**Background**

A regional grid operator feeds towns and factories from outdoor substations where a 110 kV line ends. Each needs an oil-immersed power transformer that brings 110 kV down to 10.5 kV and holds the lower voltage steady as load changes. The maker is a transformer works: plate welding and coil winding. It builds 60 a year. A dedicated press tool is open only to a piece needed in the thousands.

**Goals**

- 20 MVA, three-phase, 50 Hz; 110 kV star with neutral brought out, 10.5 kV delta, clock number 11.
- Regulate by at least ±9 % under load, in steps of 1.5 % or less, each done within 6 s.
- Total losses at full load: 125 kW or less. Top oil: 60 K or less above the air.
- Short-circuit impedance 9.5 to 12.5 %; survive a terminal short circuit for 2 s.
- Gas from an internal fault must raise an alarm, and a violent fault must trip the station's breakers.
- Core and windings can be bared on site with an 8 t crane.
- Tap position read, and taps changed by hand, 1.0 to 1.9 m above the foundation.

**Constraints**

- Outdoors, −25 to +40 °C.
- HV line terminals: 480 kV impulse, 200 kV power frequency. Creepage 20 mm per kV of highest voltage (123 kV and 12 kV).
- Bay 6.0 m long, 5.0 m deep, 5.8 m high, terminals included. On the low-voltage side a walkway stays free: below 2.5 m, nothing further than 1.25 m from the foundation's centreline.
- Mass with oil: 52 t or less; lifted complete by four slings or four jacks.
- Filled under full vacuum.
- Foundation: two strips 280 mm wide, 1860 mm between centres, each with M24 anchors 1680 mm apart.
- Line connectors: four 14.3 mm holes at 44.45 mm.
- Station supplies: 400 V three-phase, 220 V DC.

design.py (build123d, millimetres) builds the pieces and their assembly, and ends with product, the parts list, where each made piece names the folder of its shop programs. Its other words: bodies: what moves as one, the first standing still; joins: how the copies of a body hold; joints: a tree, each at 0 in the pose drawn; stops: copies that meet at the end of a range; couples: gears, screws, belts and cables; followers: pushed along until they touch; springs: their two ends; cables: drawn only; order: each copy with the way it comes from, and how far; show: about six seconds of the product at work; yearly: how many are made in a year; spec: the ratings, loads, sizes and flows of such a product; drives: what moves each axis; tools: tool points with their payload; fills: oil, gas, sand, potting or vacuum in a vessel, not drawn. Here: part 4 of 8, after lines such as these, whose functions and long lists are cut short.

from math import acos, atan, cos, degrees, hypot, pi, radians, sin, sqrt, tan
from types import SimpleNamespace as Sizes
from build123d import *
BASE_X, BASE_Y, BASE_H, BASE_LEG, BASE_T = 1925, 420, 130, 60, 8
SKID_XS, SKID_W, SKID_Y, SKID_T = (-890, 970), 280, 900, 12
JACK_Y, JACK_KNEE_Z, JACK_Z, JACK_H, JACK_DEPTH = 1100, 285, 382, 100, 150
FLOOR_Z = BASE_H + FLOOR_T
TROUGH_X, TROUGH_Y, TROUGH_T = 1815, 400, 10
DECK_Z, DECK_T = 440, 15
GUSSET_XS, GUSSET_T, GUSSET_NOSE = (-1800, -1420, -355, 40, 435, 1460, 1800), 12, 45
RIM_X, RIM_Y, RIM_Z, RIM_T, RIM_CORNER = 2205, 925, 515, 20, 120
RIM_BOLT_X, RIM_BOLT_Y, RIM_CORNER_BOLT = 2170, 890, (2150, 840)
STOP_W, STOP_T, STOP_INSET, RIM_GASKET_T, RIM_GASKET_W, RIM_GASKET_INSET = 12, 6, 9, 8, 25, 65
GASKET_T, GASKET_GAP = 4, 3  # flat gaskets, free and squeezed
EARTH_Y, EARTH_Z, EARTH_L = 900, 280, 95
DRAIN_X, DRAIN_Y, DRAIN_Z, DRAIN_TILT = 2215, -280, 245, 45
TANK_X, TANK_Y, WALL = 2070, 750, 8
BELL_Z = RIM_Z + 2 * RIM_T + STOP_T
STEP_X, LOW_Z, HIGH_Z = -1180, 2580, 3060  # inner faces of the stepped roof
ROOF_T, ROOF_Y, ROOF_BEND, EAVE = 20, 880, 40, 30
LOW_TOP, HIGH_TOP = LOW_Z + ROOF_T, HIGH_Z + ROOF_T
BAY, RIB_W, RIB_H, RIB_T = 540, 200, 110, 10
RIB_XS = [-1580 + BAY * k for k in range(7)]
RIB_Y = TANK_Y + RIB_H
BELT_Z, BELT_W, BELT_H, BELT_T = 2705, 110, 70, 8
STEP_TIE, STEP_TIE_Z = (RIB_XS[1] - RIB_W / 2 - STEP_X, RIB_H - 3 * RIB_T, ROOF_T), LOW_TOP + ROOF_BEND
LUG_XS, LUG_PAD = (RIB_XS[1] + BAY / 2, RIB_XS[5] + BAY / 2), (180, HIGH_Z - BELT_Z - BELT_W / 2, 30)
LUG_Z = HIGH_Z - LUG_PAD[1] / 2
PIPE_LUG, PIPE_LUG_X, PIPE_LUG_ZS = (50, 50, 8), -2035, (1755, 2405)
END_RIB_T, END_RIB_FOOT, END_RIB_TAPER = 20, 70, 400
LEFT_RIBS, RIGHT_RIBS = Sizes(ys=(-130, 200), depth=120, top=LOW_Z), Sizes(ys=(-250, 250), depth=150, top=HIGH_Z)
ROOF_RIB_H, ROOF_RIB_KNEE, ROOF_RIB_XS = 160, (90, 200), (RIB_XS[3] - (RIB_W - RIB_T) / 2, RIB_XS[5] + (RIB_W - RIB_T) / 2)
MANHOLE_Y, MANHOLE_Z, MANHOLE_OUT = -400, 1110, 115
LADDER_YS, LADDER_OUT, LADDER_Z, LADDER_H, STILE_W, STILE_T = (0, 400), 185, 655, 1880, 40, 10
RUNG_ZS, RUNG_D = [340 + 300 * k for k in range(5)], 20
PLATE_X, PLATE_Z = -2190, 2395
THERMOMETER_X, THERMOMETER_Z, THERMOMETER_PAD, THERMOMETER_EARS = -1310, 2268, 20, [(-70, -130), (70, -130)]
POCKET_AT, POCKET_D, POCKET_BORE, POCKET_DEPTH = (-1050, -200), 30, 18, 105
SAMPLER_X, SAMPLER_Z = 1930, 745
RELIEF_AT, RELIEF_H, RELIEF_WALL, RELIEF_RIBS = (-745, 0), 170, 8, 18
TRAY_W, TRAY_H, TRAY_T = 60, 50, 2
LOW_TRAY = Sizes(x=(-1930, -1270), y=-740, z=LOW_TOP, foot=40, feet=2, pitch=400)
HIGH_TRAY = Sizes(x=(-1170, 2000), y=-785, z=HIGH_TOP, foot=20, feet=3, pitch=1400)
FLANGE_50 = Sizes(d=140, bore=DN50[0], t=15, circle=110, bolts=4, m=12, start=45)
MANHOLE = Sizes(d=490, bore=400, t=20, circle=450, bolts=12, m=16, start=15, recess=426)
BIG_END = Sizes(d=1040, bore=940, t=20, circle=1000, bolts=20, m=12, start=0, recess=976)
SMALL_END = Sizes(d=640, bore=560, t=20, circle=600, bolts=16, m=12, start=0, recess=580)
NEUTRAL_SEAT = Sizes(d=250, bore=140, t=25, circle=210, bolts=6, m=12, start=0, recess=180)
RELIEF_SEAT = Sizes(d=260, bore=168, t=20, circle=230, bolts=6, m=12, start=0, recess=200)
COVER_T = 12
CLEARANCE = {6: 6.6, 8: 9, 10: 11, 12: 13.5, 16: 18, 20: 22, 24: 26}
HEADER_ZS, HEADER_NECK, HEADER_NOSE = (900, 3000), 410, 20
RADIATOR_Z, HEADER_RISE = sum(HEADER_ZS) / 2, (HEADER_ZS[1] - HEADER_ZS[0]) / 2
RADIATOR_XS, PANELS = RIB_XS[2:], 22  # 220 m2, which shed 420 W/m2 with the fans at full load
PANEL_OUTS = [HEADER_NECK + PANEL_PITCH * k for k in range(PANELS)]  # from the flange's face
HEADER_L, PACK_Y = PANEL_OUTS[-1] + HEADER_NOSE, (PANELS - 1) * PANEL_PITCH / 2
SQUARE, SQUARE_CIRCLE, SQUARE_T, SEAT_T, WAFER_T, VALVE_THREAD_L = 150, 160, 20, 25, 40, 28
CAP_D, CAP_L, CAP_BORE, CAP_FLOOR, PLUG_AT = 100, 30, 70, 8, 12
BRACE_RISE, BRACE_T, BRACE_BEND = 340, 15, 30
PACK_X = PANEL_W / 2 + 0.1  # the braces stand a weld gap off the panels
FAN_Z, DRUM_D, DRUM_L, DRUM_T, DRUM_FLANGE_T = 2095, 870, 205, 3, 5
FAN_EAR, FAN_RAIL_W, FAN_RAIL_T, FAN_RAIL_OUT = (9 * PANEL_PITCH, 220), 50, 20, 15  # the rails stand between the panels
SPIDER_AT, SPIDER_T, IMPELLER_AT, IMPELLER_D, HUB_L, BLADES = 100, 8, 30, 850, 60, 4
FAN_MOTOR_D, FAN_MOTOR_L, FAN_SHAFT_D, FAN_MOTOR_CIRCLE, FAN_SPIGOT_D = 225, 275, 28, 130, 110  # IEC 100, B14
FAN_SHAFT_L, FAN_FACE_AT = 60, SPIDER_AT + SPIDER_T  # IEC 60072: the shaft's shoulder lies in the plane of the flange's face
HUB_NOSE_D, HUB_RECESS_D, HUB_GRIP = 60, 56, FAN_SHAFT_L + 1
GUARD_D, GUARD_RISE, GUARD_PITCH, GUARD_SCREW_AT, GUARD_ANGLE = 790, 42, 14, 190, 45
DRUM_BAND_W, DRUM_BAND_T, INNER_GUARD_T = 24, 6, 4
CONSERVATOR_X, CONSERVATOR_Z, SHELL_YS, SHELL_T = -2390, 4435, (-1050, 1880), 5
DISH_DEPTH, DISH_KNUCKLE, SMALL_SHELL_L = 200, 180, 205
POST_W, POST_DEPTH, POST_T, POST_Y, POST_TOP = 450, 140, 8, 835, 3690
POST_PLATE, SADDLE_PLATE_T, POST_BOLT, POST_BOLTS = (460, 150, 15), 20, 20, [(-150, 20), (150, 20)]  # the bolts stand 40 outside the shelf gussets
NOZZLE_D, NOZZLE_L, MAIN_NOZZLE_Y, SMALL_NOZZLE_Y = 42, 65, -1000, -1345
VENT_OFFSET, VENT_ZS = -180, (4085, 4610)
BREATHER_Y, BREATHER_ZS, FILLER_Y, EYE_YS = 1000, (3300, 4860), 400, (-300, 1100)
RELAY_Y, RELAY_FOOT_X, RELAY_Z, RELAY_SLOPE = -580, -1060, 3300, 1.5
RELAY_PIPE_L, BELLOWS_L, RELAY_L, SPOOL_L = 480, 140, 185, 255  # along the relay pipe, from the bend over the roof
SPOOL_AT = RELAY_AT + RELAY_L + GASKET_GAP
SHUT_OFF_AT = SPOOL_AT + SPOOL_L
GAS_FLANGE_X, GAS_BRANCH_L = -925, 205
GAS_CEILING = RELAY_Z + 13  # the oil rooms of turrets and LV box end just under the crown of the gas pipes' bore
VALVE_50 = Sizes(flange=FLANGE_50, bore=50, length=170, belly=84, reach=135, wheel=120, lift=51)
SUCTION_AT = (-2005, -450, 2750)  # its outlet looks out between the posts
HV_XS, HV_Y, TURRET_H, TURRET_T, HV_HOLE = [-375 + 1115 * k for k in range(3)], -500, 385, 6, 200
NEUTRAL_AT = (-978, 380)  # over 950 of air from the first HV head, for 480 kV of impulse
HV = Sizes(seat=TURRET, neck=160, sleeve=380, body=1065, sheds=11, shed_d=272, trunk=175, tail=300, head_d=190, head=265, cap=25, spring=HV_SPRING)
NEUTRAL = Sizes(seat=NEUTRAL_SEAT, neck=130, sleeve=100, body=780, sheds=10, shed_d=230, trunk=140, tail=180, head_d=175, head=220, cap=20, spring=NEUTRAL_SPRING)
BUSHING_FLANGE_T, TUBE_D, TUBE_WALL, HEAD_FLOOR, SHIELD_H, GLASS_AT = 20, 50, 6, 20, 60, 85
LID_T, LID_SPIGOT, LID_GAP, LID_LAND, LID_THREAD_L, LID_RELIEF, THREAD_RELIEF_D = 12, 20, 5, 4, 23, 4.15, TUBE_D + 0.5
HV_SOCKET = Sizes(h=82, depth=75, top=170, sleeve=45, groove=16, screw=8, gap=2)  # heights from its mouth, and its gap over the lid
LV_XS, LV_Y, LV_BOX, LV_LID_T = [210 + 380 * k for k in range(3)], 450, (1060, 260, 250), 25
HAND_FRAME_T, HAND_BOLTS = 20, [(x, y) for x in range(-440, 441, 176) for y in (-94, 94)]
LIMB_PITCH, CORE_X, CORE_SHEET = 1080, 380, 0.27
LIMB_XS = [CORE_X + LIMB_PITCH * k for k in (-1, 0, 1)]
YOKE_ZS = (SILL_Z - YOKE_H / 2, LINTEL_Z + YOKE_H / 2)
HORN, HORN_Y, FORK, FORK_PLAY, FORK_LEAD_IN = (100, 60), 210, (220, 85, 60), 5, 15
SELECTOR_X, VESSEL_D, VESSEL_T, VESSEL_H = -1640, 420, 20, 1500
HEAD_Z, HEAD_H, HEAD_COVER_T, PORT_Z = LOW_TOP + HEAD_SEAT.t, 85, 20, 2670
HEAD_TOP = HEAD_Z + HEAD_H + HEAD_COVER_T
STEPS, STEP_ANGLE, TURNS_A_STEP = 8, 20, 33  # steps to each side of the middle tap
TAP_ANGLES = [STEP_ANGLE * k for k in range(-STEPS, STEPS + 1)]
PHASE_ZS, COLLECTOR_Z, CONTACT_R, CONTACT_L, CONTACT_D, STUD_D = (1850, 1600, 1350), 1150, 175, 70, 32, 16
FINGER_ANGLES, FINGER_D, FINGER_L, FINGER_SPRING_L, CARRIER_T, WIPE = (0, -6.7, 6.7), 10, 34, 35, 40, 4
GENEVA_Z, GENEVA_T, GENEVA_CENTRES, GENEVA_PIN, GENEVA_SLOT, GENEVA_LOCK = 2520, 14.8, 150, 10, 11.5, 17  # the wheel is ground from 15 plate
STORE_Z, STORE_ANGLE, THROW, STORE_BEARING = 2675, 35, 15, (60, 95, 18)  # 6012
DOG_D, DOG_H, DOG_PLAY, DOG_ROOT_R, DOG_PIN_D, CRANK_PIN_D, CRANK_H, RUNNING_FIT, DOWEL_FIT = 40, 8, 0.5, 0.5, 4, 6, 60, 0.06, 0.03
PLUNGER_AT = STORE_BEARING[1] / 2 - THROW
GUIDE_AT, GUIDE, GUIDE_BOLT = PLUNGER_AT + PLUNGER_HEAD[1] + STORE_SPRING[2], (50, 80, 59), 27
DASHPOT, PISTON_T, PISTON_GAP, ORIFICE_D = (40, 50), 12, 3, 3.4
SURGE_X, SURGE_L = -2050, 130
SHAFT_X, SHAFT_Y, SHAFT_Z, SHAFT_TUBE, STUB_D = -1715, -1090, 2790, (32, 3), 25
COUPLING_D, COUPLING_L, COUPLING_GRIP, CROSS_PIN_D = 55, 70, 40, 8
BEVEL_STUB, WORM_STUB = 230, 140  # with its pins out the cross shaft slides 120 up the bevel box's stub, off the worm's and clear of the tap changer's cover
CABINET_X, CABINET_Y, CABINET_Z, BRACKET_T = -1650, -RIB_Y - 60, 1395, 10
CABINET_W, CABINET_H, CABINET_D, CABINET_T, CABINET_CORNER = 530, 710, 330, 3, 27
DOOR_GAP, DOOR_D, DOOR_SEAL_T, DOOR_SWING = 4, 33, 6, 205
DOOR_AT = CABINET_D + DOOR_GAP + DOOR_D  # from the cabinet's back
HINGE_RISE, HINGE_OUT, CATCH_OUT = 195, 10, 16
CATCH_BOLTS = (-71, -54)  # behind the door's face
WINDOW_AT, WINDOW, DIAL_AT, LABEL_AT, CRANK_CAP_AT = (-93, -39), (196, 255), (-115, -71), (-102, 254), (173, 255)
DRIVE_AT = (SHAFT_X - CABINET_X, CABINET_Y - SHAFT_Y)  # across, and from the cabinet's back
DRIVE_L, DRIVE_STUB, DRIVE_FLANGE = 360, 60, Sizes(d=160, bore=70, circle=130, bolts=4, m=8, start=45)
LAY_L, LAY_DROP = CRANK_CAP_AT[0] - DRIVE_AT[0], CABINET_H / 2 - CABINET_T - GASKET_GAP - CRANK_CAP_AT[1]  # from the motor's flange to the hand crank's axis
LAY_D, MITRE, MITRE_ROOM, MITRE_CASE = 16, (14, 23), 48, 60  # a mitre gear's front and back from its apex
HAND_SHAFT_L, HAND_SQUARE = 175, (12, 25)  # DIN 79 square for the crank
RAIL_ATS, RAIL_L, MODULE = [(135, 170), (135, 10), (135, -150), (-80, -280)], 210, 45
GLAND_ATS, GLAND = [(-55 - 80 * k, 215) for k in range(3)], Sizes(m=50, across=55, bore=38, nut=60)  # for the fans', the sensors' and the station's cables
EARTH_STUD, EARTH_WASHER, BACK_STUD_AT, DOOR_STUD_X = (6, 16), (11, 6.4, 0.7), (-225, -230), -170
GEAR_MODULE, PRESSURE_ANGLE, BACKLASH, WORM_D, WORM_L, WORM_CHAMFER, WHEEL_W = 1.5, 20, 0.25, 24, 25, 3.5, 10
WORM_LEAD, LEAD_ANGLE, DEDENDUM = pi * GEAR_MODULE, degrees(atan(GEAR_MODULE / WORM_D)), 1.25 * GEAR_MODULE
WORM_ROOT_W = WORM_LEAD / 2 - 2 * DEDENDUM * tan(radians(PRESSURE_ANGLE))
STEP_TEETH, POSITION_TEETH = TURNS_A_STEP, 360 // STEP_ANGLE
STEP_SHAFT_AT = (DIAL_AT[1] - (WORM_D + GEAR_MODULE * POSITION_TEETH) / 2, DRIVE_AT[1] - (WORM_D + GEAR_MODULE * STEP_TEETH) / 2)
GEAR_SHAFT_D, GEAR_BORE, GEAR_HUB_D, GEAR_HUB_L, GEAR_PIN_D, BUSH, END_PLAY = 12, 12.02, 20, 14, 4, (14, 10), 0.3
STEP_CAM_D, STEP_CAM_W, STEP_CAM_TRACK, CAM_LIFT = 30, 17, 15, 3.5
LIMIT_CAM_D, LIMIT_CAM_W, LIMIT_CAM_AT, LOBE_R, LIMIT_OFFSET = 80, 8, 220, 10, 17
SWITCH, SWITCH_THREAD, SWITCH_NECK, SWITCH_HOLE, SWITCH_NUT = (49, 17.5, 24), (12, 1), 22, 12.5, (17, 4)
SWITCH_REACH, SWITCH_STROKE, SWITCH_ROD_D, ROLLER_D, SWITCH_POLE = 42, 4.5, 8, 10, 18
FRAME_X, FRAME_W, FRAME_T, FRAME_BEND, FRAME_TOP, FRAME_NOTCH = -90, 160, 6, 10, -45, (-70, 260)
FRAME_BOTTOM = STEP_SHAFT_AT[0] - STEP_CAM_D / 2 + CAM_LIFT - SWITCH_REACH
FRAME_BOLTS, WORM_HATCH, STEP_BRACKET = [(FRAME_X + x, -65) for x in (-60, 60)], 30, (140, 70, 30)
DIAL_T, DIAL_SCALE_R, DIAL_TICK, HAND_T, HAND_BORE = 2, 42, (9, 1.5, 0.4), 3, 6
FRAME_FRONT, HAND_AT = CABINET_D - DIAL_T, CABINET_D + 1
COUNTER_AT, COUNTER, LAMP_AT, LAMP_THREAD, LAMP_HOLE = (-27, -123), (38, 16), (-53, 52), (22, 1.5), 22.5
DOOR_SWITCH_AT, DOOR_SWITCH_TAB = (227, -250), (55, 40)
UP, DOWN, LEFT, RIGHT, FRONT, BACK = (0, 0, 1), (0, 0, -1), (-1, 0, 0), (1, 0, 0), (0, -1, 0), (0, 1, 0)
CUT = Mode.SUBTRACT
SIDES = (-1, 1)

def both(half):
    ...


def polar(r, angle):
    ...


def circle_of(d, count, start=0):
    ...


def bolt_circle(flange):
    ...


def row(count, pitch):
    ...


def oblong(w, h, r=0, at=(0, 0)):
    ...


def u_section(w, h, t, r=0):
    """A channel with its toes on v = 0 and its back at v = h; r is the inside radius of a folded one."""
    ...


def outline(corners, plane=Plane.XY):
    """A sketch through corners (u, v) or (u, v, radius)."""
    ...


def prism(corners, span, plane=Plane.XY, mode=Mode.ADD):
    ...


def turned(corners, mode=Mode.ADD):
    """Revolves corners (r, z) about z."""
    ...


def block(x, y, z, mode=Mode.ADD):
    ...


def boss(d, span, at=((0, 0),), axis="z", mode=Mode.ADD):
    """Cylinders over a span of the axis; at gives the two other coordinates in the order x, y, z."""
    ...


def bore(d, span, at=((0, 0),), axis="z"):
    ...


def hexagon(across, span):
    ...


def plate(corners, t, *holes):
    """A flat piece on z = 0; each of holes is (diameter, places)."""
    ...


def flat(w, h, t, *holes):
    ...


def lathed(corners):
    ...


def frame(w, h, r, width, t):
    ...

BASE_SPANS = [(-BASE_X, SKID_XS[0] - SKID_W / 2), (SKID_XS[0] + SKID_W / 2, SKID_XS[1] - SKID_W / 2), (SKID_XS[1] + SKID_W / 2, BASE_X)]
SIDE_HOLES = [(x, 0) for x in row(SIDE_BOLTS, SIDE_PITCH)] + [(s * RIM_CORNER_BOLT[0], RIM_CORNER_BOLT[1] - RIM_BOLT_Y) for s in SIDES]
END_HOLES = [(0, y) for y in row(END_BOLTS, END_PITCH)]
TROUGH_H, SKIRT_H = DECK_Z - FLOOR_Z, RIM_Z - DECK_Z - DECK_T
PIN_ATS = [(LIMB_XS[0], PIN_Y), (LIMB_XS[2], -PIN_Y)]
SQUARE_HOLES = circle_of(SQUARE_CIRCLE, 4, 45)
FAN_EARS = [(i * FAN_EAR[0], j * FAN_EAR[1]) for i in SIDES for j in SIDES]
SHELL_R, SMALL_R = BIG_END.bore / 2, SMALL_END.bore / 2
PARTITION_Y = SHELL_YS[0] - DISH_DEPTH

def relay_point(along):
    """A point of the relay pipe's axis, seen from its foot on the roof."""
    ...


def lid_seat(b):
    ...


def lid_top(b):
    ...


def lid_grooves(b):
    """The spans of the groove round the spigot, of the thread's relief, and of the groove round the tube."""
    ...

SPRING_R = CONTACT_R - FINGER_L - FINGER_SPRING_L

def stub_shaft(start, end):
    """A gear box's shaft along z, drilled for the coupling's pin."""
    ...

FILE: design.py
def make_cabinet_shell():
    x, z = DRIVE_AT[0], DRIVE_AT[1] - CABINET_T
    with BuildPart() as part:
        add(frame(CABINET_W, CABINET_H, CABINET_CORNER, CABINET_T, CABINET_D - CABINET_T))
        bore(DRIVE_FLANGE.bore + 1, (0, CABINET_H), [(x, z)], "y")
        bore(CLEARANCE[8], (0, CABINET_H), [(x + u, z + v) for u, v in bolt_circle(DRIVE_FLANGE)], "y")
        bore(CLEARANCE[6], (0, CABINET_W), [(y, DOOR_AT + back) for y in both(HINGE_RISE) for back in CATCH_BOLTS], "x")
    return part.part


def make_door_seal():
    """Closed-cell EPDM, squeezed by a third."""
    return frame(CABINET_W, CABINET_H, CABINET_CORNER, 8, DOOR_SEAL_T)


def make_door_rim():
    with BuildPart() as part:
        add(frame(CABINET_W, CABINET_H, CABINET_CORNER, CABINET_T, DOOR_D))
        bore(EARTH_STUD[0], (-CABINET_H, 0), [(DOOR_STUD_X, DOOR_D / 2)], "y")
    return part.part


def make_door():
    """Its two ears lie under the catches."""
    with BuildPart() as part:
        prism(oblong(CABINET_W, CABINET_H, CABINET_CORNER), (0, CABINET_T))
        for y in both(HINGE_RISE):
            prism(oblong(52, 30, 6, (CABINET_W / 2, y - 42)), (0, CABINET_T))
        prism(oblong(*WINDOW, 8, WINDOW_AT), (0, CABINET_T), mode=CUT)
        bore(50, (0, CABINET_T), [CRANK_CAP_AT])
        bore(8, (0, CABINET_T), [(CABINET_W / 2 + CATCH_OUT, y - 42) for y in both(HINGE_RISE)])  # for a padlock
    return part.part


def make_window_frame():
    return frame(WINDOW[0] + 30, WINDOW[1] + 30, 14, 15, 6)


def make_window_pane():
    return flat(WINDOW[0] + 24, WINDOW[1] + 24, 4)


def make_door_plate():
    return plate(oblong(100, 62, 3), 1.5)


def make_crank_cap():
    """The bead on its skirt snaps behind the door"""
    skirt = [(0, 3), (23.5, 3), (23.5, -8), (24.5, -8), (25.4, -CABINET_T), (24.9, -CABINET_T), (24.9, 0)]
    return lathed([*skirt, (38, 0), (38, 10, 4), (29, 10), (27, 6), (0, 6)])


def make_hinge_half(on_door):
    """A weld-on hinge along z; its leaves point to +x, the door lies toward -y."""
    with BuildPart() as part:
        span = (0, 30) if on_door else (-30, 0)
        boss(16, span)
        block((0, HINGE_OUT), (-26, -3) if on_door else (3, 26), span)
        if on_door:
            bore(8.1, (0, 16))
        else:
            boss(8, (0, 14))
    return part.part


def make_catch_base():
    """About its spindle, with z = 0 at the door's face; it is screwed on from inside the cabinet."""
    with BuildPart() as part:
        block((-CATCH_OUT, 12), both(14), (-80, -45))
        boss(20, (-45, 0))
        boss(10, (0, 10))
        boss(18, (10, 13))
        bore(6, (-CATCH_OUT, 0), [(0, z) for z in CATCH_BOLTS], "x")
    return part.part


def make_catch_lever():
    with BuildPart() as part:
        prism([(-12, 12, 10), (-12, -105, 10), (12, -105, 10), (12, 12, 10)], (0, 10))
        for side in SIDES:  # ramps that draw the door onto its seal
            prism([(side * 6, 0), (side * 12, 0), (side * 12, 2.5)], both(110), Plane.XZ, CUT)
        bore(10.1, (0, 10))
        bore(8, (0, 10), [(0, -42)])
    return part.part


def make_drive_motor():
    """A brake gear motor that hangs from its flange; an arm of its gear case leads to the hand crank's opening"""
    snout, corner = (HAND_SQUARE[1] + 10 - HAND_SHAFT_L, 0), (LAY_L, 0, -LAY_DROP)
    with BuildPart() as part:
        turned([(0, 12), (35, 12), (35, 0), (80, 0), (80, -135, 10), (68, -135), (68, -290), (72, -290), (72, -DRIVE_L, 15), (0, -DRIVE_L)])
        block((-110, 0), both(40), (-270, -190))
        boss(2.5 * LAY_D, (0, LAY_L), [(0, -LAY_DROP)], "x")
        boss(2 * LAY_D, snout, [(LAY_L, -LAY_DROP)], "y")
        prism(oblong(30, 36, 3, (LAY_L, 25 - LAY_DROP)), (-snout[0] - 45, -snout[0] - 5), Plane.XZ)  # the crank's cut-out switch
        with Locations(corner):
            Box(MITRE_CASE, MITRE_CASE, MITRE_CASE)
        with Locations(corner, (0, 0, -LAY_DROP)):
            Box(MITRE_ROOM, MITRE_ROOM, MITRE_ROOM, mode=CUT)
        bore(STUB_D + 0.1, (-DRIVE_L, 12))
        bore(LAY_D + 0.1, (0, LAY_L), [(0, -LAY_DROP)], "x")
        bore(LAY_D + 0.1, snout, [(LAY_L, -LAY_DROP)], "y")
        bore(8, (-20, 0), bolt_circle(DRIVE_FLANGE))
    return part.part


def mitre_gear(apex, side):
    front, back = MITRE
    turned([(r, apex + side * z) for r, z in ((0, front), (front - 1, front), (back - 4, back - 3), (back - 4, back), (0, back))])


def make_lay_shaft():
    with BuildPart() as part:
        boss(LAY_D, (MITRE[1], LAY_L - MITRE[1]))
        mitre_gear(0, 1)
        mitre_gear(LAY_L, -1)
    return part.part


def make_hand_shaft():
    """Ends in a square behind the door's cap."""
    square, length = HAND_SQUARE
    with BuildPart() as part:
        boss(LAY_D, (MITRE[1], HAND_SHAFT_L - length))
        prism(oblong(square, square, 2), (HAND_SHAFT_L - length, HAND_SHAFT_L))
        mitre_gear(0, 1)
    return part.part


def make_drive_shaft():
    """Its second end carries the control gear's worm."""
    worm = CABINET_Z + STEP_SHAFT_AT[0] - DRIVE_Z
    with BuildPart() as part:
        stub_shaft(-DRIVE_L, DRIVE_STUB)
        mitre_gear(-LAY_DROP, 1)
        boss(GEAR_SHAFT_D + 4, (worm + WORM_L / 2 + GEAR_HUB_L, -DRIVE_L))
        boss(GEAR_SHAFT_D, (worm - WORM_L / 2, -DRIVE_L))
        bore(GEAR_PIN_D, both(GEAR_SHAFT_D), [(0, worm + GEAR_PIN_ZS["Control worm"])], "y")
    return part.part


def make_din_rail():
    """Top hat 35 x 7.5"""
    half = [(13.5, 0), (13.5, 6.5), (17.5, 6.5), (17.5, 7.5), (12.5, 7.5), (12.5, 1)]
    with BuildPart() as part:
        prism(half + [(-y, z) for y, z in reversed(half)], both(RAIL_L / 2), Plane.YZ)
    return part.part


def make_rail_device(width, height, depth, poles, knob=0):
    """A housing with a DIN foot, a nose, and a row of terminal screws above and below it"""
    half = [(17.6, 0), (17.6, -1.1), (16.8, -1.1), (17.6, -4), (height / 2, -4), (height / 2, depth * 0.6), (height / 4, depth * 0.6), (height / 4, depth)]
    with BuildPart() as part:
        prism(half + [(-y, z) for y, z in reversed(half)], both(width / 2 - 0.25), Plane.YZ)
        bore(5, (depth * 0.6 - 6, depth), [(x, y) for x in row(poles, width / poles) for y in both(height * 3 / 8)])
        if knob:
            boss(knob, (depth, depth + 4))
            block(both(3), both(knob / 2 - 1), (depth, depth + 16))
    return part.part


def make_cable_gland():
    """M50 x 1.5; its insert grips each cable in a hole of its own"""
    r = GLAND.m / 2
    with BuildPart() as part:
        turned([(0, -12), (r, -12), (r, 0), (r + 1.5, 0), (r + 1.5, 45, 4), (0, 45)])
        hexagon(GLAND.across, (0, 8))
        bore(GLAND.bore, (-12, 45))
    return part.part


def make_panel_nut(m, across, h):
    with BuildPart() as part:
        hexagon(across, (0, h))
        bore(m, (0, h))
    return part.part


# ---------------------------------------------------------------- control gear

GEAR_HUB_ZS = {"Control worm": WORM_L / 2, "Step wheel": WHEEL_W / 2 + STEP_CAM_W, "Position wheel": WHEEL_W / 2, "Limit cam": LIMIT_CAM_W / 2}
GEAR_PIN_ZS = {name: z + GEAR_HUB_L / 2 for name, z in GEAR_HUB_ZS.items()}


def pinned_hub(name):
    start, end = GEAR_HUB_ZS[name], GEAR_HUB_ZS[name] + GEAR_HUB_L
    boss(GEAR_HUB_D, (start, end))
    bore(GEAR_BORE, both(end))
    bore(GEAR_PIN_D, both(GEAR_HUB_D), [(0, GEAR_PIN_ZS[name])], "x")


def worm_blank():
    """Both ends are chamfered to the root, so that the thread runs out blunt."""
    tip, chamfered, end, hub = WORM_D / 2 + GEAR_MODULE, WORM_L / 2 - WORM_CHAMFER, WORM_L / 2, GEAR_HUB_D / 2
    with BuildPart() as part:
        turned([(0, -end), (tip - WORM_CHAMFER, -end), (tip, -chamfered), (tip, chamfered), (hub, end, 1), (hub, end + GEAR_HUB_L), (0, end + GEAR_HUB_L)])
        pinned_hub("Control worm")
    return part.part


def make_control_worm():
    """One right-handed start; at its middle a groove faces +x."""
    root, depth = WORM_D / 2 - DEDENDUM, 3 * GEAR_MODULE
    mouth = WORM_ROOT_W / 2 + depth * tan(radians(PRESSURE_ANGLE))
    section = outline([(root, -WORM_ROOT_W / 2), (root + depth, -mouth), (root + depth, mouth), (root, WORM_ROOT_W / 2)], Plane.XZ)
    groove = sweep(section, Helix(WORM_LEAD, WORM_LEAD, root), is_frenet=True)
    with BuildPart() as part:
        add(worm_blank())
        for z in row(8, WORM_LEAD):
            add(Pos(0, 0, z - WORM_LEAD / 2) * groove, mode=CUT)
    return part.part


def worm_wheel(teeth):
    """Involute teeth at the worm's lead angle; in the middle plane one of them points to +x."""
    pitch, alpha = GEAR_MODULE * teeth / 2, radians(PRESSURE_ANGLE)
    base, root, tip = pitch * cos(alpha), pitch - DEDENDUM, pitch + GEAR_MODULE
    twist, foot = degrees(WHEEL_W * tan(radians(LEAD_ANGLE)) / pitch), max(base, root + 0.3 * GEAR_MODULE)

    def half_tooth(r):
        roll = acos(base / r)
        return degrees((WORM_LEAD / 2 - BACKLASH) / (2 * pitch) + tan(alpha) - alpha - tan(roll) + roll)

    flank = [(r, half_tooth(r)) for r in (foot, (foot + tip) / 2, tip)]
    heel = flank[0][1] + degrees(0.15 * GEAR_MODULE / root)
    with BuildSketch(Plane.XY.offset(-WHEEL_W / 2)) as section:
        with BuildLine():
            for middle in (360 * k / teeth - twist / 2 for k in range(teeth)):
                for side in SIDES:
                    arc = ThreePointArc([polar(r, middle + side * angle) for r, angle in flank])
                    Line(polar(root, middle + side * heel), arc @ 0)
                Line([polar(tip, middle + angle) for angle in both(flank[-1][1])])
                Line(polar(root, middle + heel), polar(root, middle + 360 / teeth - heel))
        make_face()
    return Solid.extrude_linear_with_rotation(section.sketch.face(), (0, 0, -WHEEL_W / 2), (0, 0, WHEEL_W), twist)


def make_step_wheel():
    """Its cam holds the step switch in, and so the motor on, until the flat has come round again."""
    cam = (WHEEL_W / 2, GEAR_HUB_ZS["Step wheel"])
    with BuildPart() as part:
        add(worm_wheel(STEP_TEETH))
        boss(STEP_CAM_D, cam)
        block(both(STEP_CAM_D / 2), (STEP_CAM_D / 2 - CAM_LIFT, STEP_CAM_D / 2 + 1), cam, CUT)
        pinned_hub("Step wheel")
    return part.part


def make_position_wheel():
    with BuildPart() as part:
        add(worm_wheel(POSITION_TEETH))
        pinned_hub("Position wheel")
    return part.part


def make_limit_cam():
    """Its lobe presses one limit switch in at the first tap and the other at the last."""
    with BuildPart() as part:
        with BuildSketch() as section:
            Circle(LIMIT_CAM_D / 2)
            with Locations((LIMIT_CAM_D / 2 + CAM_LIFT - LOBE_R, 0)):
                Circle(LOBE_R)
            fillet([corner for corner in section.vertices() if abs(corner.Y) > 1], ROLLER_D / 2 + 1)
        extrude(amount=LIMIT_CAM_W / 2, both=True)
        pinned_hub("Limit cam")
    return part.part


def gear_shaft(start, end):
    """Bright bar between two cheeks, whose outer faces lie at start and end."""
    boss(BUSH[1] - RUNNING_FIT, (start + 2 * END_PLAY, end))
    boss(GEAR_SHAFT_D, (start + FRAME_T + END_PLAY, end - FRAME_T - END_PLAY))


def make_step_shaft():
    with BuildPart() as part:
        gear_shaft(*(FRAME_X + x for x in both(STEP_BRACKET[0] / 2)))
        bore(GEAR_PIN_D, both(GEAR_SHAFT_D), [(0, DRIVE_AT[0] + GEAR_PIN_ZS["Step wheel"])], "x")
        bore(GEAR_PIN_D, both(GEAR_SHAFT_D), [(0, DIAL_AT[0] - GEAR_PIN_ZS["Control worm"])], "y")
    return part.part


def make_position_shaft():
    with BuildPart() as part:
        gear_shaft(CABINET_T, FRAME_FRONT)
        boss(BUSH[1] - RUNNING_FIT, (FRAME_FRONT, HAND_AT))
        boss(HAND_BORE + 0.03, (HAND_AT, HAND_AT + HAND_T))
        bore(GEAR_PIN_D, both(GEAR_SHAFT_D), [(0, STEP_SHAFT_AT[1] + GEAR_PIN_ZS["Position wheel"]), (0, LIMIT_CAM_AT + GEAR_PIN_ZS["Limit cam"])], "x")
    return part.part


LIMIT_SWITCH_ATS = [(DIAL_AT[0] + x, LIMIT_CAM_AT) for x in both(LIMIT_OFFSET)]
STEP_SWITCH_AT = (DRIVE_AT[0] + STEP_CAM_TRACK, STEP_SHAFT_AT[1])


def make_control_frame():
    """A folded cradle: its legs bear the position shaft, and the switches hang in its floor."""
    rear, front, low, t, r = CABINET_T, FRAME_FRONT, FRAME_BOTTOM, FRAME_T, FRAME_BEND
    with BuildPart() as part:
        prism([(FRAME_TOP, rear), (low, rear, r + t), (low, front, r + t), (FRAME_TOP, front), (FRAME_TOP, front - t), (low + t, front - t, r), (low + t, rear + t, r), (FRAME_TOP, rear + t)],
              [FRAME_X + x for x in both(FRAME_W / 2)], Plane.YZ)
        prism(oblong(FRAME_W, FRAME_W, r, [v + FRAME_W / 2 for v in FRAME_NOTCH]), (-FRAME_TOP, -low), Plane.XZ, CUT)
        bore(BUSH[0], (rear, front), [DIAL_AT])
        bore(CLEARANCE[6], (rear, rear + t), FRAME_BOLTS)
        bore(SWITCH_HOLE, (low, low + t), [STEP_SWITCH_AT, *LIMIT_SWITCH_ATS], "y")
        bore(WORM_HATCH, (low, low + t), [DRIVE_AT], "y")
    return part.part


def make_step_bracket():
    """A length of channel that bears the step shaft."""
    w, h, length = STEP_BRACKET
    with BuildPart() as part:
        prism(u_section(w, h, FRAME_T), both(length / 2))
        bore(BUSH[0], both(w), [(FRAME_BOTTOM + FRAME_T + h - STEP_SHAFT_AT[0], 0)], "x")
        bore(SWITCH_HOLE, (0, h), [(FRAME_X - STEP_SWITCH_AT[0], 0)], "y")
    return part.part

def make_dial():
    """About the hand's axis, with a tick for each tap and a 22 mm hole for the lamp."""
    about = lambda at: (at[0] - DIAL_AT[0], at[1] - DIAL_AT[1])
    with BuildPart() as part:
        add(plate(oblong(WINDOW[0] + 20, WINDOW[1] + 20, 8, about(WINDOW_AT)), DIAL_T, (BUSH[1] + 1, [(0, 0)]), (LAMP_HOLE, [about(LAMP_AT)])))
        prism(oblong(COUNTER[0] + 0.2, COUNTER[1] + 0.2, at=about(COUNTER_AT)), (0, DIAL_T), mode=CUT)
        with BuildSketch(Plane.XY.offset(DIAL_T)):
            with PolarLocations(DIAL_SCALE_R, len(TAP_ANGLES), 90 + TAP_ANGLES[0], STEP_ANGLE * len(TAP_ANGLES)):
                SlotCenterToCenter(*DIAL_TICK[:2])
        extrude(amount=-DIAL_TICK[2], mode=CUT)
    return part.part


def make_indicator_hand():
    return plate([(-4, -20, 2), (4, -20, 2), (8, 0, 8), (1.5, 40, 1), (-1.5, 40, 1), (-8, 0, 8)], HAND_T, (HAND_BORE, [(0, 0)]))


def make_step_counter():
    """Two barbs snap behind the dial."""
    w, h = COUNTER
    with BuildPart() as part:
        prism(oblong(w + 4, h + 4, 2), (0, 6))
        half = [(w / 2, 0), (w / 2, -DIAL_T), (w / 2 + 0.5, -DIAL_T), (w / 2, -10), (w / 2, -40)]
        prism(half + [(-x, z) for x, z in reversed(half)], both(h / 2), Plane.XZ)
    return part.part


def make_pilot_lamp():
    """A 22 mm device; it is lit while a step runs."""
    r = LAMP_THREAD[0] / 2
    return lathed([(0, -45), (r - 2, -45), (r - 2, -20), (r, -20), (r, 0), (14.5, 0), (14.5, 5), (12, 5), (12, 12, 5), (0, 12)])


def make_switch_body():
    with BuildPart() as part:
        prism(oblong(*SWITCH[:2], 3), (-SWITCH[2], 0))
        boss(SWITCH_THREAD[0], (0, SWITCH_NECK))
        boss(7, (-SWITCH[2] - 3, -SWITCH[2]), [(x, 0) for x in both(SWITCH_POLE)])
        bore(SWITCH_ROD_D + 0.1, (0, SWITCH_NECK))
    return part.part


def make_switch_roller():
    axle = SWITCH_REACH - ROLLER_D / 2
    with BuildPart() as part:
        boss(SWITCH_ROD_D, (SWITCH_STROKE, axle + 2))
        boss(ROLLER_D, both(2), [(0, axle)], "x")
    return part.part


def make_door_switch_tab():
    w, h = DOOR_SWITCH_TAB
    wall = CABINET_W / 2 - CABINET_T - DOOR_SWITCH_AT[0]
    return plate([(wall, -h / 2), (wall, h / 2), (wall - w, h / 2, 8), (wall - w, -h / 2, 8)], CABINET_T, (SWITCH_HOLE, [(0, 0)]))


# ---------------------------------------------------------------- where the pieces stand

FLIP, HALF_TURN = Rot(180, 0, 0), Rot(0, 0, 180)


def facing(point, z, x=None):
    """A place whose z points the given way; if that is level, its y points up."""
    return Location(Plane(point, x or (Vector(UP).cross(Vector(z)) if z[2] == 0 else RIGHT), z))


def upright(point, along, t):
    """For a plate of thickness t that stands on edge, centred on the point."""
    return facing(point, tuple(Vector(along).cross(Vector(UP))), along) * Pos(0, 0, -t / 2)


def on_side(side, x, y, z):
    """At the front (-1) or the rear (1), with +y pointing away from the tank's middle."""
    return Location((x, side * y, z), (0, 0, 90 - 90 * side))


def lift(places, *heights):
    return [place * Pos(0, 0, z) for place in places for z in heights]


def spread(places, points, z, flip=False):
    return [place * Location((x, y, z), (180 * flip, 0, 0)) for place in places for x, y in points]


def sealed(faces):
    """Gaskets are drawn at their free thickness, centred in the gap that squeezes them."""
    return lift(faces, (GASKET_GAP - GASKET_T) / 2)


def relay_line(along):
    return RELAY_FOOT * facing(relay_point(along), tuple(Vector(relay_point(1)) - Vector(relay_point(0))), FRONT)


def wheel_on(face, v):
    return face * facing((v.reach, 0, GASKET_GAP + v.length / 2), RIGHT)


def porcelain_ends(faces, b):
    return sealed(lift(faces, GASKET_GAP - b.sleeve, b.neck, GASKET_GAP + b.neck + b.body))


def lid_groove(faces, b):
    return lift(faces, GASKET_GAP + lid_seat(b) + sum(lid_grooves(b)[0]) / 2)


def on_spring(faces, b):
    return lift(faces, GASKET_GAP + b.neck + b.body + HEAD_FLOOR + b.spring[2])


def over_bushings(height):
    return lift(HV_FACES, GASKET_GAP + height(HV)) + lift([NEUTRAL_FACE], GASKET_GAP + height(NEUTRAL))


EARTHS = [facing((x + s * SKID_W / 2, s * EARTH_Y, EARTH_Z), (s, 0, 0)) for s, x in zip(SIDES, SKID_XS)]
RIM_SIDES = [on_side(s, 0, RIM_BOLT_Y, RIM_Z) for s in SIDES]
RIM_ENDS = [on_side(s, s * RIM_BOLT_X, 0, RIM_Z) for s in SIDES]
TRUNNIONS = [facing((x, s * TANK_Y, LUG_Z), (0, s, 0)) for s in SIDES for x in LUG_XS]
MANHOLE_FACE = facing((-TANK_X - MANHOLE_OUT, MANHOLE_Y, MANHOLE_Z), LEFT)
THERMOMETER = facing((THERMOMETER_X, -TANK_Y - THERMOMETER_PAD, THERMOMETER_Z), FRONT)
SOCKETS = [facing((SAMPLER_X, WALL - TANK_Y, SAMPLER_Z), FRONT), Pos(CONSERVATOR_X, FILLER_Y, CONSERVATOR_Z + SHELL_R - SHELL_T - 1)]
RELIEF_FACE = Pos(*RELIEF_AT, HIGH_TOP + RELIEF_H)
DRAIN_FACE = facing((DRAIN_X, DRAIN_Y, DRAIN_Z), RIGHT, UP) * Rot(0, 0, DRAIN_TILT)
NOZZLE_FACES = [facing((CONSERVATOR_X, y, CONSERVATOR_Z - r + SHELL_T - NOZZLE_L), DOWN, FRONT) for y, r in ((MAIN_NOZZLE_Y, SHELL_R), (SMALL_NOZZLE_Y, SMALL_R))]
SUCTION_FACE = facing(SUCTION_AT, LEFT, FRONT)
SURGE_FACES = [facing((SURGE_X, 0, PORT_Z), LEFT), facing((SURGE_X - SURGE_L - 2 * GASKET_GAP, 0, PORT_Z), RIGHT)]
GAS_FACE = facing((GAS_FLANGE_X, RELAY_Y, RELAY_Z), RIGHT)
VENT = Pos(CONSERVATOR_X + VENT_OFFSET, SMALL_NOZZLE_Y, VENT_ZS[0])
RELAY_FOOT = Pos(RELAY_FOOT_X, RELAY_Y, HIGH_TOP)
BIG_FACE = facing((CONSERVATOR_X, SHELL_YS[1], CONSERVATOR_Z), BACK)
SMALL_FACE = facing((CONSERVATOR_X, PARTITION_Y - SMALL_SHELL_L, CONSERVATOR_Z), FRONT)
GAUGES = lift([SMALL_FACE, BIG_FACE], GASKET_GAP + COVER_T)
HANDS = [gauge * Rot(0, 0, angle) for gauge, angle in zip(GAUGES, (-45, -10))]
POST_FEET = [on_side(s, CONSERVATOR_X, POST_Y - POST_DEPTH / 2, 0) for s in SIDES]

HEADER_Y = RIB_Y + SEAT_T + WAFER_T
RADIATORS = [facing((x, -HEADER_Y, RADIATOR_Z), FRONT) for x in RADIATOR_XS]
PORTS = [facing((x, -RIB_Y, z), FRONT) for x in RADIATOR_XS for z in HEADER_ZS]
HEADERS = [radiator * turn * Pos(0, HEADER_RISE) for radiator in RADIATORS for turn in (HALF_TURN, Location())]
CAPS = lift(HEADERS, HEADER_L)
BUTTERFLIES, WAFER = lift(PORTS, SEAT_T + WAFER_T / 2), relay_line(SHUT_OFF_AT + WAFER_T / 2)
FAN_Y = -HEADER_Y - HEADER_NECK - PACK_Y
BANK_ENDS = [(RADIATOR_XS[0] - PACK_X, -1), (RADIATOR_XS[-1] + PACK_X, 1)]
FANS = [facing((x + i * (FAN_RAIL_OUT + INNER_GUARD_T), FAN_Y, FAN_Z), (i, 0, 0)) for x, i in BANK_ENDS]
DRUMS = [fan * Rot(0, 0, GUARD_ANGLE) for fan in FANS]

TURRETS = [Pos(x, HV_Y, HIGH_TOP) for x in HV_XS]
HV_FACES = lift(TURRETS, TURRET_H)
NEUTRAL_FACE = Pos(*NEUTRAL_AT, HIGH_TOP + NEUTRAL_SEAT.t - GASKET_GAP)
LID_FACES = list(zip(over_bushings(lambda b: lid_seat(b) + LID_T), (HV, HV, HV, NEUTRAL)))
HV_TERMINALS = [at * Location((0, 0, HV_SOCKET.gap), 60) for at in over_bushings(lid_top)]
LV_FACES = [Pos(x, LV_Y, GAS_CEILING + LV_LID_T) for x in LV_XS]
LV_BUSHINGS = lift(LV_FACES, GASKET_GAP)
HAND_FACE = facing((LV_XS[1], LV_Y + LV_BOX[1] / 2 + HAND_FRAME_T, HIGH_TOP + LV_BOX[2] / 2), BACK)

LIMBS = [Pos(x, 0, 0) for x in LIMB_XS]
YOKES = [facing((CORE_X, 0, YOKE_ZS[0]), FRONT), facing((CORE_X, 0, YOKE_ZS[1]), FRONT) * HALF_TURN]
SELECTOR = Pos(SELECTOR_X, 0, 0)
CARRIERS = lift([SELECTOR], *PHASE_ZS, COLLECTOR_Z)
FINGERS = [carrier * Rot(0, 0, a) * facing((SPRING_R, 0, 0), RIGHT) for carrier in CARRIERS for a in FINGER_ANGLES]
CRANK = Pos(SELECTOR_X, -GENEVA_CENTRES, 0)
STORE = CRANK * Rot(0, 0, STORE_ANGLE)
PLUNGER = STORE * facing((PLUNGER_AT, 0, STORE_Z), RIGHT)
GUIDE_FACE = STORE * Pos(GUIDE_AT, 0, HEAD_TOP - HEAD_COVER_T)
PISTON = PLUNGER * Pos(0, 0, GUIDE_AT - PLUNGER_AT + GUIDE[0] + PISTON_GAP)

CABINET = facing((CABINET_X, CABINET_Y, CABINET_Z), FRONT)
DRIVE_Z = CABINET_Z + CABINET_H / 2 - CABINET_T - GASKET_GAP
DRIVE = Pos(SHAFT_X, SHAFT_Y, DRIVE_Z)
BEVEL_AT = (SHAFT_X, SHAFT_Y, SHAFT_Z)
STUBS = [(DRIVE, DRIVE_STUB), (facing(BEVEL_AT, DOWN), BEVEL_STUB), (facing(BEVEL_AT, BACK), BEVEL_STUB), (facing((SHAFT_X, -GENEVA_CENTRES, SHAFT_Z), FRONT), WORM_STUB)]
COUPLINGS = [stub * Pos(0, 0, end - COUPLING_GRIP) for stub, end in STUBS]
HINGES = [Pos(CABINET_X - CABINET_W / 2 - HINGE_OUT, CABINET_Y - CABINET_D - DOOR_GAP / 2, CABINET_Z + z) for z in both(HINGE_RISE)]
CATCHES = spread([CABINET], [(CABINET_W / 2 + CATCH_OUT, y) for y in both(HINGE_RISE)], DOOR_AT + CABINET_T)
RAILS = spread([CABINET], RAIL_ATS, CABINET_T)
GEARS = {"Control worm": [CABINET * facing((DRIVE_AT[0], STEP_SHAFT_AT[0], DRIVE_AT[1]), BACK, DOWN), CABINET * facing((DIAL_AT[0], *STEP_SHAFT_AT), LEFT, BACK)],
         "Step wheel": [CABINET * facing((DRIVE_AT[0], *STEP_SHAFT_AT), RIGHT, UP)],
         "Position wheel": [CABINET * facing((*DIAL_AT, STEP_SHAFT_AT[1]), UP, FRONT)],
         "Limit cam": [CABINET * facing((*DIAL_AT, LIMIT_CAM_AT), UP, BACK)]}
STEP_SHAFT, POSITION_SHAFT = CABINET * facing((0, *STEP_SHAFT_AT), RIGHT, UP), CABINET * facing((*DIAL_AT, 0), UP, FRONT)
SWITCHES = [CABINET * facing((x, FRAME_BOTTOM, z), BACK, axle) for (x, z), axle in zip([STEP_SWITCH_AT, *LIMIT_SWITCH_ATS], (RIGHT, UP, UP))]
DOOR_SWITCH = CABINET * facing((*DOOR_SWITCH_AT, CABINET_D - CABINET_T), UP, BACK)
DOOR_PRESS = CABINET_D - CABINET_T + SWITCH_REACH - DOOR_AT
EARTH_STUDS = [CABINET * Pos(*BACK_STUD_AT), CABINET * facing((DOOR_STUD_X, -CABINET_H / 2, DOOR_AT - DOOR_D / 2), BACK)]

AT = {
    # lower tank
    "Skid web": [facing((x + u, 0, 0), RIGHT) for x in SKID_XS for u in (-SKID_W / 2, SKID_W / 2 - SKID_T)],
    "Skid flat": [Pos(x, 0, z) for x in SKID_XS for z in (0, BASE_H - SKID_T)],
    "Jack pad": [Pos(x, s * (JACK_Y - JACK_DEPTH / 2 - 10), JACK_Z) for x in SKID_XS for s in SIDES],
    "Left base channel": [facing((BASE_SPANS[0][0], s * (BASE_Y - BASE_LEG), BASE_H / 2), RIGHT, (0, 0, -s)) for s in SIDES],
    "Middle base channel": [facing((BASE_SPANS[1][0], s * (BASE_Y - BASE_LEG), BASE_H / 2), RIGHT, (0, 0, -s)) for s in SIDES],
    "Right base channel": [facing((BASE_SPANS[2][0], s * (BASE_Y - BASE_LEG), BASE_H / 2), RIGHT, (0, 0, -s)) for s in SIDES],
    "Tank floor": [Pos(0, 0, BASE_H)],
    "Locating pin": [Pos(x, y, FLOOR_Z) for x, y in PIN_ATS],
    "Trough side": [facing((0, s * (TROUGH_Y - TROUGH_T), FLOOR_Z + TROUGH_H / 2), (0, s, 0)) for s in SIDES],
    "Trough end": [facing((TROUGH_T - TROUGH_X, 0, FLOOR_Z + TROUGH_H / 2), LEFT)],
    "Trough drain end": [facing((TROUGH_X - TROUGH_T, 0, FLOOR_Z + TROUGH_H / 2), RIGHT)],
    "Deck": [Pos(0, 0, DECK_Z)],
    "Skirt side": [facing((0, s * (TANK_Y - TROUGH_T), RIM_Z - SKIRT_H / 2), (0, s, 0)) for s in SIDES],
    "Skirt end": [facing((s * (TANK_X - TROUGH_T), 0, RIM_Z - SKIRT_H / 2), (s, 0, 0)) for s in SIDES],
    "Gusset": [upright((x, s * TROUGH_Y, FLOOR_Z), (0, s, 0), GUSSET_T) for s in SIDES for x in GUSSET_XS],
    "Corner gusset": [upright((i * TROUGH_X, j * TROUGH_Y, FLOOR_Z), (i * (TANK_X - TROUGH_X), j * (TANK_Y - TROUGH_Y), 0), GUSSET_T) for j in SIDES for i in SIDES],
    "Rim side": RIM_SIDES,
    "Rim end": RIM_ENDS,
    "Side gasket stop": [Pos(0, s * (RIM_Y - STOP_INSET), RIM_Z + RIM_T) for s in SIDES],
    "End gasket stop": [Location((s * (RIM_X - STOP_INSET), 0, RIM_Z + RIM_T), (0, 0, 90)) for s in SIDES],
    "Rim gasket": [Pos(0, 0, RIM_Z + RIM_T + (STOP_T - RIM_GASKET_T) / 2)],
    "Earth boss": EARTHS,
    "Earth bolt": lift(EARTHS, EARTH_L),
    "Drain pipe": [DRAIN_FACE * FLIP],
    "Drain flange": lift([DRAIN_FACE], -FLANGE_50.t),
    "Drain gasket": sealed([DRAIN_FACE]),
    "Drain valve": lift([DRAIN_FACE], GASKET_GAP),
    "Drain wheel": [wheel_on(DRAIN_FACE, VALVE_50)],
    "Drain bolt": spread([DRAIN_FACE], bolt_circle(FLANGE_50), GASKET_GAP + FLANGE_50.t),
    # bell
    "Bell flange side": lift(RIM_SIDES, RIM_T + STOP_T),
    "Bell flange end": lift(RIM_ENDS, RIM_T + STOP_T),
    "Rim bolt": spread(RIM_SIDES, SIDE_HOLES, BELL_Z - RIM_Z) + spread(RIM_ENDS, END_HOLES, BELL_Z - RIM_Z),
    "Front wall": [facing((0, WALL - TANK_Y, BELL_Z), FRONT)],
    "Rear wall": [facing((0, TANK_Y, BELL_Z), FRONT)],
    "Left wall": [facing((-TANK_X, 0, BELL_Z), RIGHT)],
    "Right wall": [facing((TANK_X - WALL, 0, BELL_Z), RIGHT)],
    "Roof": [Pos(0, 0, LOW_Z)],
    "Short stiffener": [on_side(s, RIB_XS[0], TANK_Y, BELL_Z) for s in SIDES],
    "Stiffener": [on_side(s, x, TANK_Y, BELL_Z) for s in SIDES for x in RIB_XS[1:] if s > 0 or x not in RADIATOR_XS],
    "Duct stiffener": [on_side(-1, x, TANK_Y, BELL_Z) for x in RADIATOR_XS],
    "Belt channel": [facing((x - (BAY - RIB_W) / 2, s * (TANK_Y + BELT_H), BELT_Z), RIGHT, (0, 0, s)) for s in SIDES for x in LUG_XS],
    "Step tie": [Pos(STEP_X + STEP_TIE[0] / 2, s * (TANK_Y + STEP_TIE[1] / 2), STEP_TIE_Z) for s in SIDES],
    "End rib": [upright((TANK_X, y, BELL_Z), RIGHT, END_RIB_T) for y in RIGHT_RIBS.ys],
    "Short end rib": [upright((-TANK_X, y, BELL_Z), LEFT, END_RIB_T) for y in LEFT_RIBS.ys],
    "Roof rib": [upright((x, 0, HIGH_Z), BACK, ROOF_T) for x in ROOF_RIB_XS],
    "Stay fork": [upright((x, HORN_Y, HIGH_Z), BACK, FORK[2]) for x in LIMB_XS[::2]],
    "Trunnion pad": TRUNNIONS,
    "Trunnion": lift(TRUNNIONS, LUG_PAD[2]),
    "Pipe lug": [upright((PIPE_LUG_X, -TANK_Y, z), FRONT, PIPE_LUG[2]) for z in PIPE_LUG_ZS],
    "Shelf gusset": [upright((-TANK_X, s * (TANK_Y - GUSSET_T / 2), LOW_Z), RIGHT, GUSSET_T) for s in SIDES],
    "Rating plate": [facing((PLATE_X, -TANK_Y, PLATE_Z), FRONT)],
    "Manhole neck": [MANHOLE_FACE * FLIP],
    "Manhole flange": lift([MANHOLE_FACE], GASKET_GAP - MANHOLE.t),
    "Manhole gasket": sealed([MANHOLE_FACE]),
    "Manhole cover": lift([MANHOLE_FACE], GASKET_GAP),
    "Manhole bolt": spread([MANHOLE_FACE], bolt_circle(MANHOLE), GASKET_GAP + COVER_T),
    "Ladder stile": [upright((-TANK_X, y, LADDER_Z), LEFT, STILE_T) for y in LADDER_YS],
    "Ladder rung": [facing((-TANK_X - LADDER_OUT, LADDER_YS[0] - STILE_T / 2, LADDER_Z + z), BACK) for z in RUNG_ZS],
    "Thermometer pad": lift([THERMOMETER], -THERMOMETER_PAD),
    "Thermometer": [THERMOMETER],
    "Thermometer bolt": spread([THERMOMETER], THERMOMETER_EARS, 5),
    "Thermometer pocket": [Pos(*POCKET_AT, HIGH_TOP)],
    "Welding socket": SOCKETS,
    "Sampling cock": lift(SOCKETS[:1], 30),
    "Relief neck": [RELIEF_FACE * FLIP],
    "Relief flange": lift([RELIEF_FACE], GASKET_GAP - RELIEF_SEAT.t),
    "Relief gasket": sealed([RELIEF_FACE]),
    "Relief valve": lift([RELIEF_FACE], GASKET_GAP),
    "Relief disc": lift([RELIEF_FACE], GASKET_GAP),
    "Relief bolt": spread([RELIEF_FACE], bolt_circle(RELIEF_SEAT), GASKET_GAP + 15),
    "Low cable tray": [facing((LOW_TRAY.x[0], LOW_TRAY.y, LOW_TRAY.z + LOW_TRAY.foot + TRAY_H), RIGHT, FRONT)],
    "High cable tray": [facing((HIGH_TRAY.x[0], HIGH_TRAY.y, HIGH_TRAY.z + HIGH_TRAY.foot + TRAY_H), RIGHT, FRONT)],
    "Tray foot": [Location((sum(t.x) / 2 + x, t.y, t.z + t.foot / 2), (0, 90 * (t is LOW_TRAY), 0)) for t in (LOW_TRAY, HIGH_TRAY) for x in row(t.feet, t.pitch)],
    # radiators
    "Radiator sheet": [place * turn for radiator in RADIATORS for turn in (Location(), FLIP) for place in lift([radiator], *PANEL_OUTS)],
    "Header": HEADERS,
    "Header cap": CAPS,
    "Header plug": [cap * facing((0, CAP_D / 2 - 2, PLUG_AT), BACK) for cap in CAPS],
    "Lifting eye": [cap * facing((6, 0, CAP_L), LEFT, UP) for cap in CAPS[1::2]] + [facing((CONSERVATOR_X + 6, y, CONSERVATOR_Z + SHELL_R), LEFT, UP) for y in EYE_YS],
    "Panel brace": [Pos(x, FAN_Y, RADIATOR_Z + z) for x in RADIATOR_XS for z in both(BRACE_RISE)],
    "Square flange": HEADERS + lift([RELAY_FOOT], SEAT_T + GASKET_GAP) + [relay_line(a) for a in (RELAY_PIPE_L - SQUARE_T, SPOOL_AT, SHUT_OFF_AT - SQUARE_T)],
    "Square seat": [RELAY_FOOT, relay_line(SHUT_OFF_AT + WAFER_T)],
    "Butterfly valve": BUTTERFLIES,
    "Butterfly disc": BUTTERFLIES,
    "Butterfly bolt": spread(HEADERS, SQUARE_HOLES, SQUARE_T),
    # fans
    "Fan rail": [upright((x - i * PACK_X, FAN_Y + y, RADIATOR_Z), (i, 0, 0), 0) for x, i in BANK_ENDS for y in both(FAN_EAR[0])],
    "Fan flange": FANS,
    "Fan drum": DRUMS,
    "Drum band": lift(DRUMS, GUARD_SCREW_AT - DRUM_BAND_W / 2),
    "Fan spider": lift(FANS, SPIDER_AT),
    "Fan motor": lift(FANS, FAN_FACE_AT),
    "Fan motor shaft": lift(FANS, FAN_FACE_AT - FAN_SHAFT_L),
    "Fan motor bolt": spread(FANS, circle_of(FAN_MOTOR_CIRCLE, 4, 45), SPIDER_AT, flip=True),
    "Impeller": lift(FANS, IMPELLER_AT),
    "Hub washer": lift(FANS, FAN_FACE_AT - HUB_GRIP - 5),
    "Hub bolt": spread(FANS, [(0, 0)], FAN_FACE_AT - HUB_GRIP - 5, flip=True),
    "Fan guard": lift(DRUMS, DRUM_L),
    "Guard bolt": [drum * Rot(0, 0, a) * facing((DRUM_D / 2 + 3, 0, GUARD_SCREW_AT), RIGHT) for drum in DRUMS for a in range(0, 360, 90)],
    "Inner guard": lift(FANS, -INNER_GUARD_T),
    "Fan bolt": spread(FANS, FAN_EARS, DRUM_FLANGE_T),
    # conservator
    "Post": [on_side(s, CONSERVATOR_X, POST_Y - POST_DEPTH, LOW_TOP + POST_PLATE[2]) for s in SIDES],
    "Post plate": lift(POST_FEET, LOW_TOP, POST_TOP - POST_PLATE[2]),
    "Saddle plate": lift(POST_FEET, POST_TOP),
    "Saddle": [on_side(s, CONSERVATOR_X, POST_Y - POST_DEPTH, POST_TOP + SADDLE_PLATE_T) for s in SIDES],
    "Post bolt": spread(POST_FEET, POST_BOLTS, LOW_TOP + POST_PLATE[2]) + spread(POST_FEET, POST_BOLTS, POST_TOP - POST_PLATE[2], flip=True),
    "Conservator shell": [facing((CONSERVATOR_X, SHELL_YS[1], CONSERVATOR_Z), FRONT)],
    "Conservator head": [facing((CONSERVATOR_X, SHELL_YS[0], CONSERVATOR_Z), FRONT)],
    "Big flange": lift([BIG_FACE], GASKET_GAP - BIG_END.t),
    "Big gasket": sealed([BIG_FACE]),
    "Big cover": lift([BIG_FACE], GASKET_GAP),
    "Small shell": [facing((CONSERVATOR_X, PARTITION_Y, CONSERVATOR_Z), FRONT)],
    "Small flange": lift([SMALL_FACE], GASKET_GAP - SMALL_END.t),
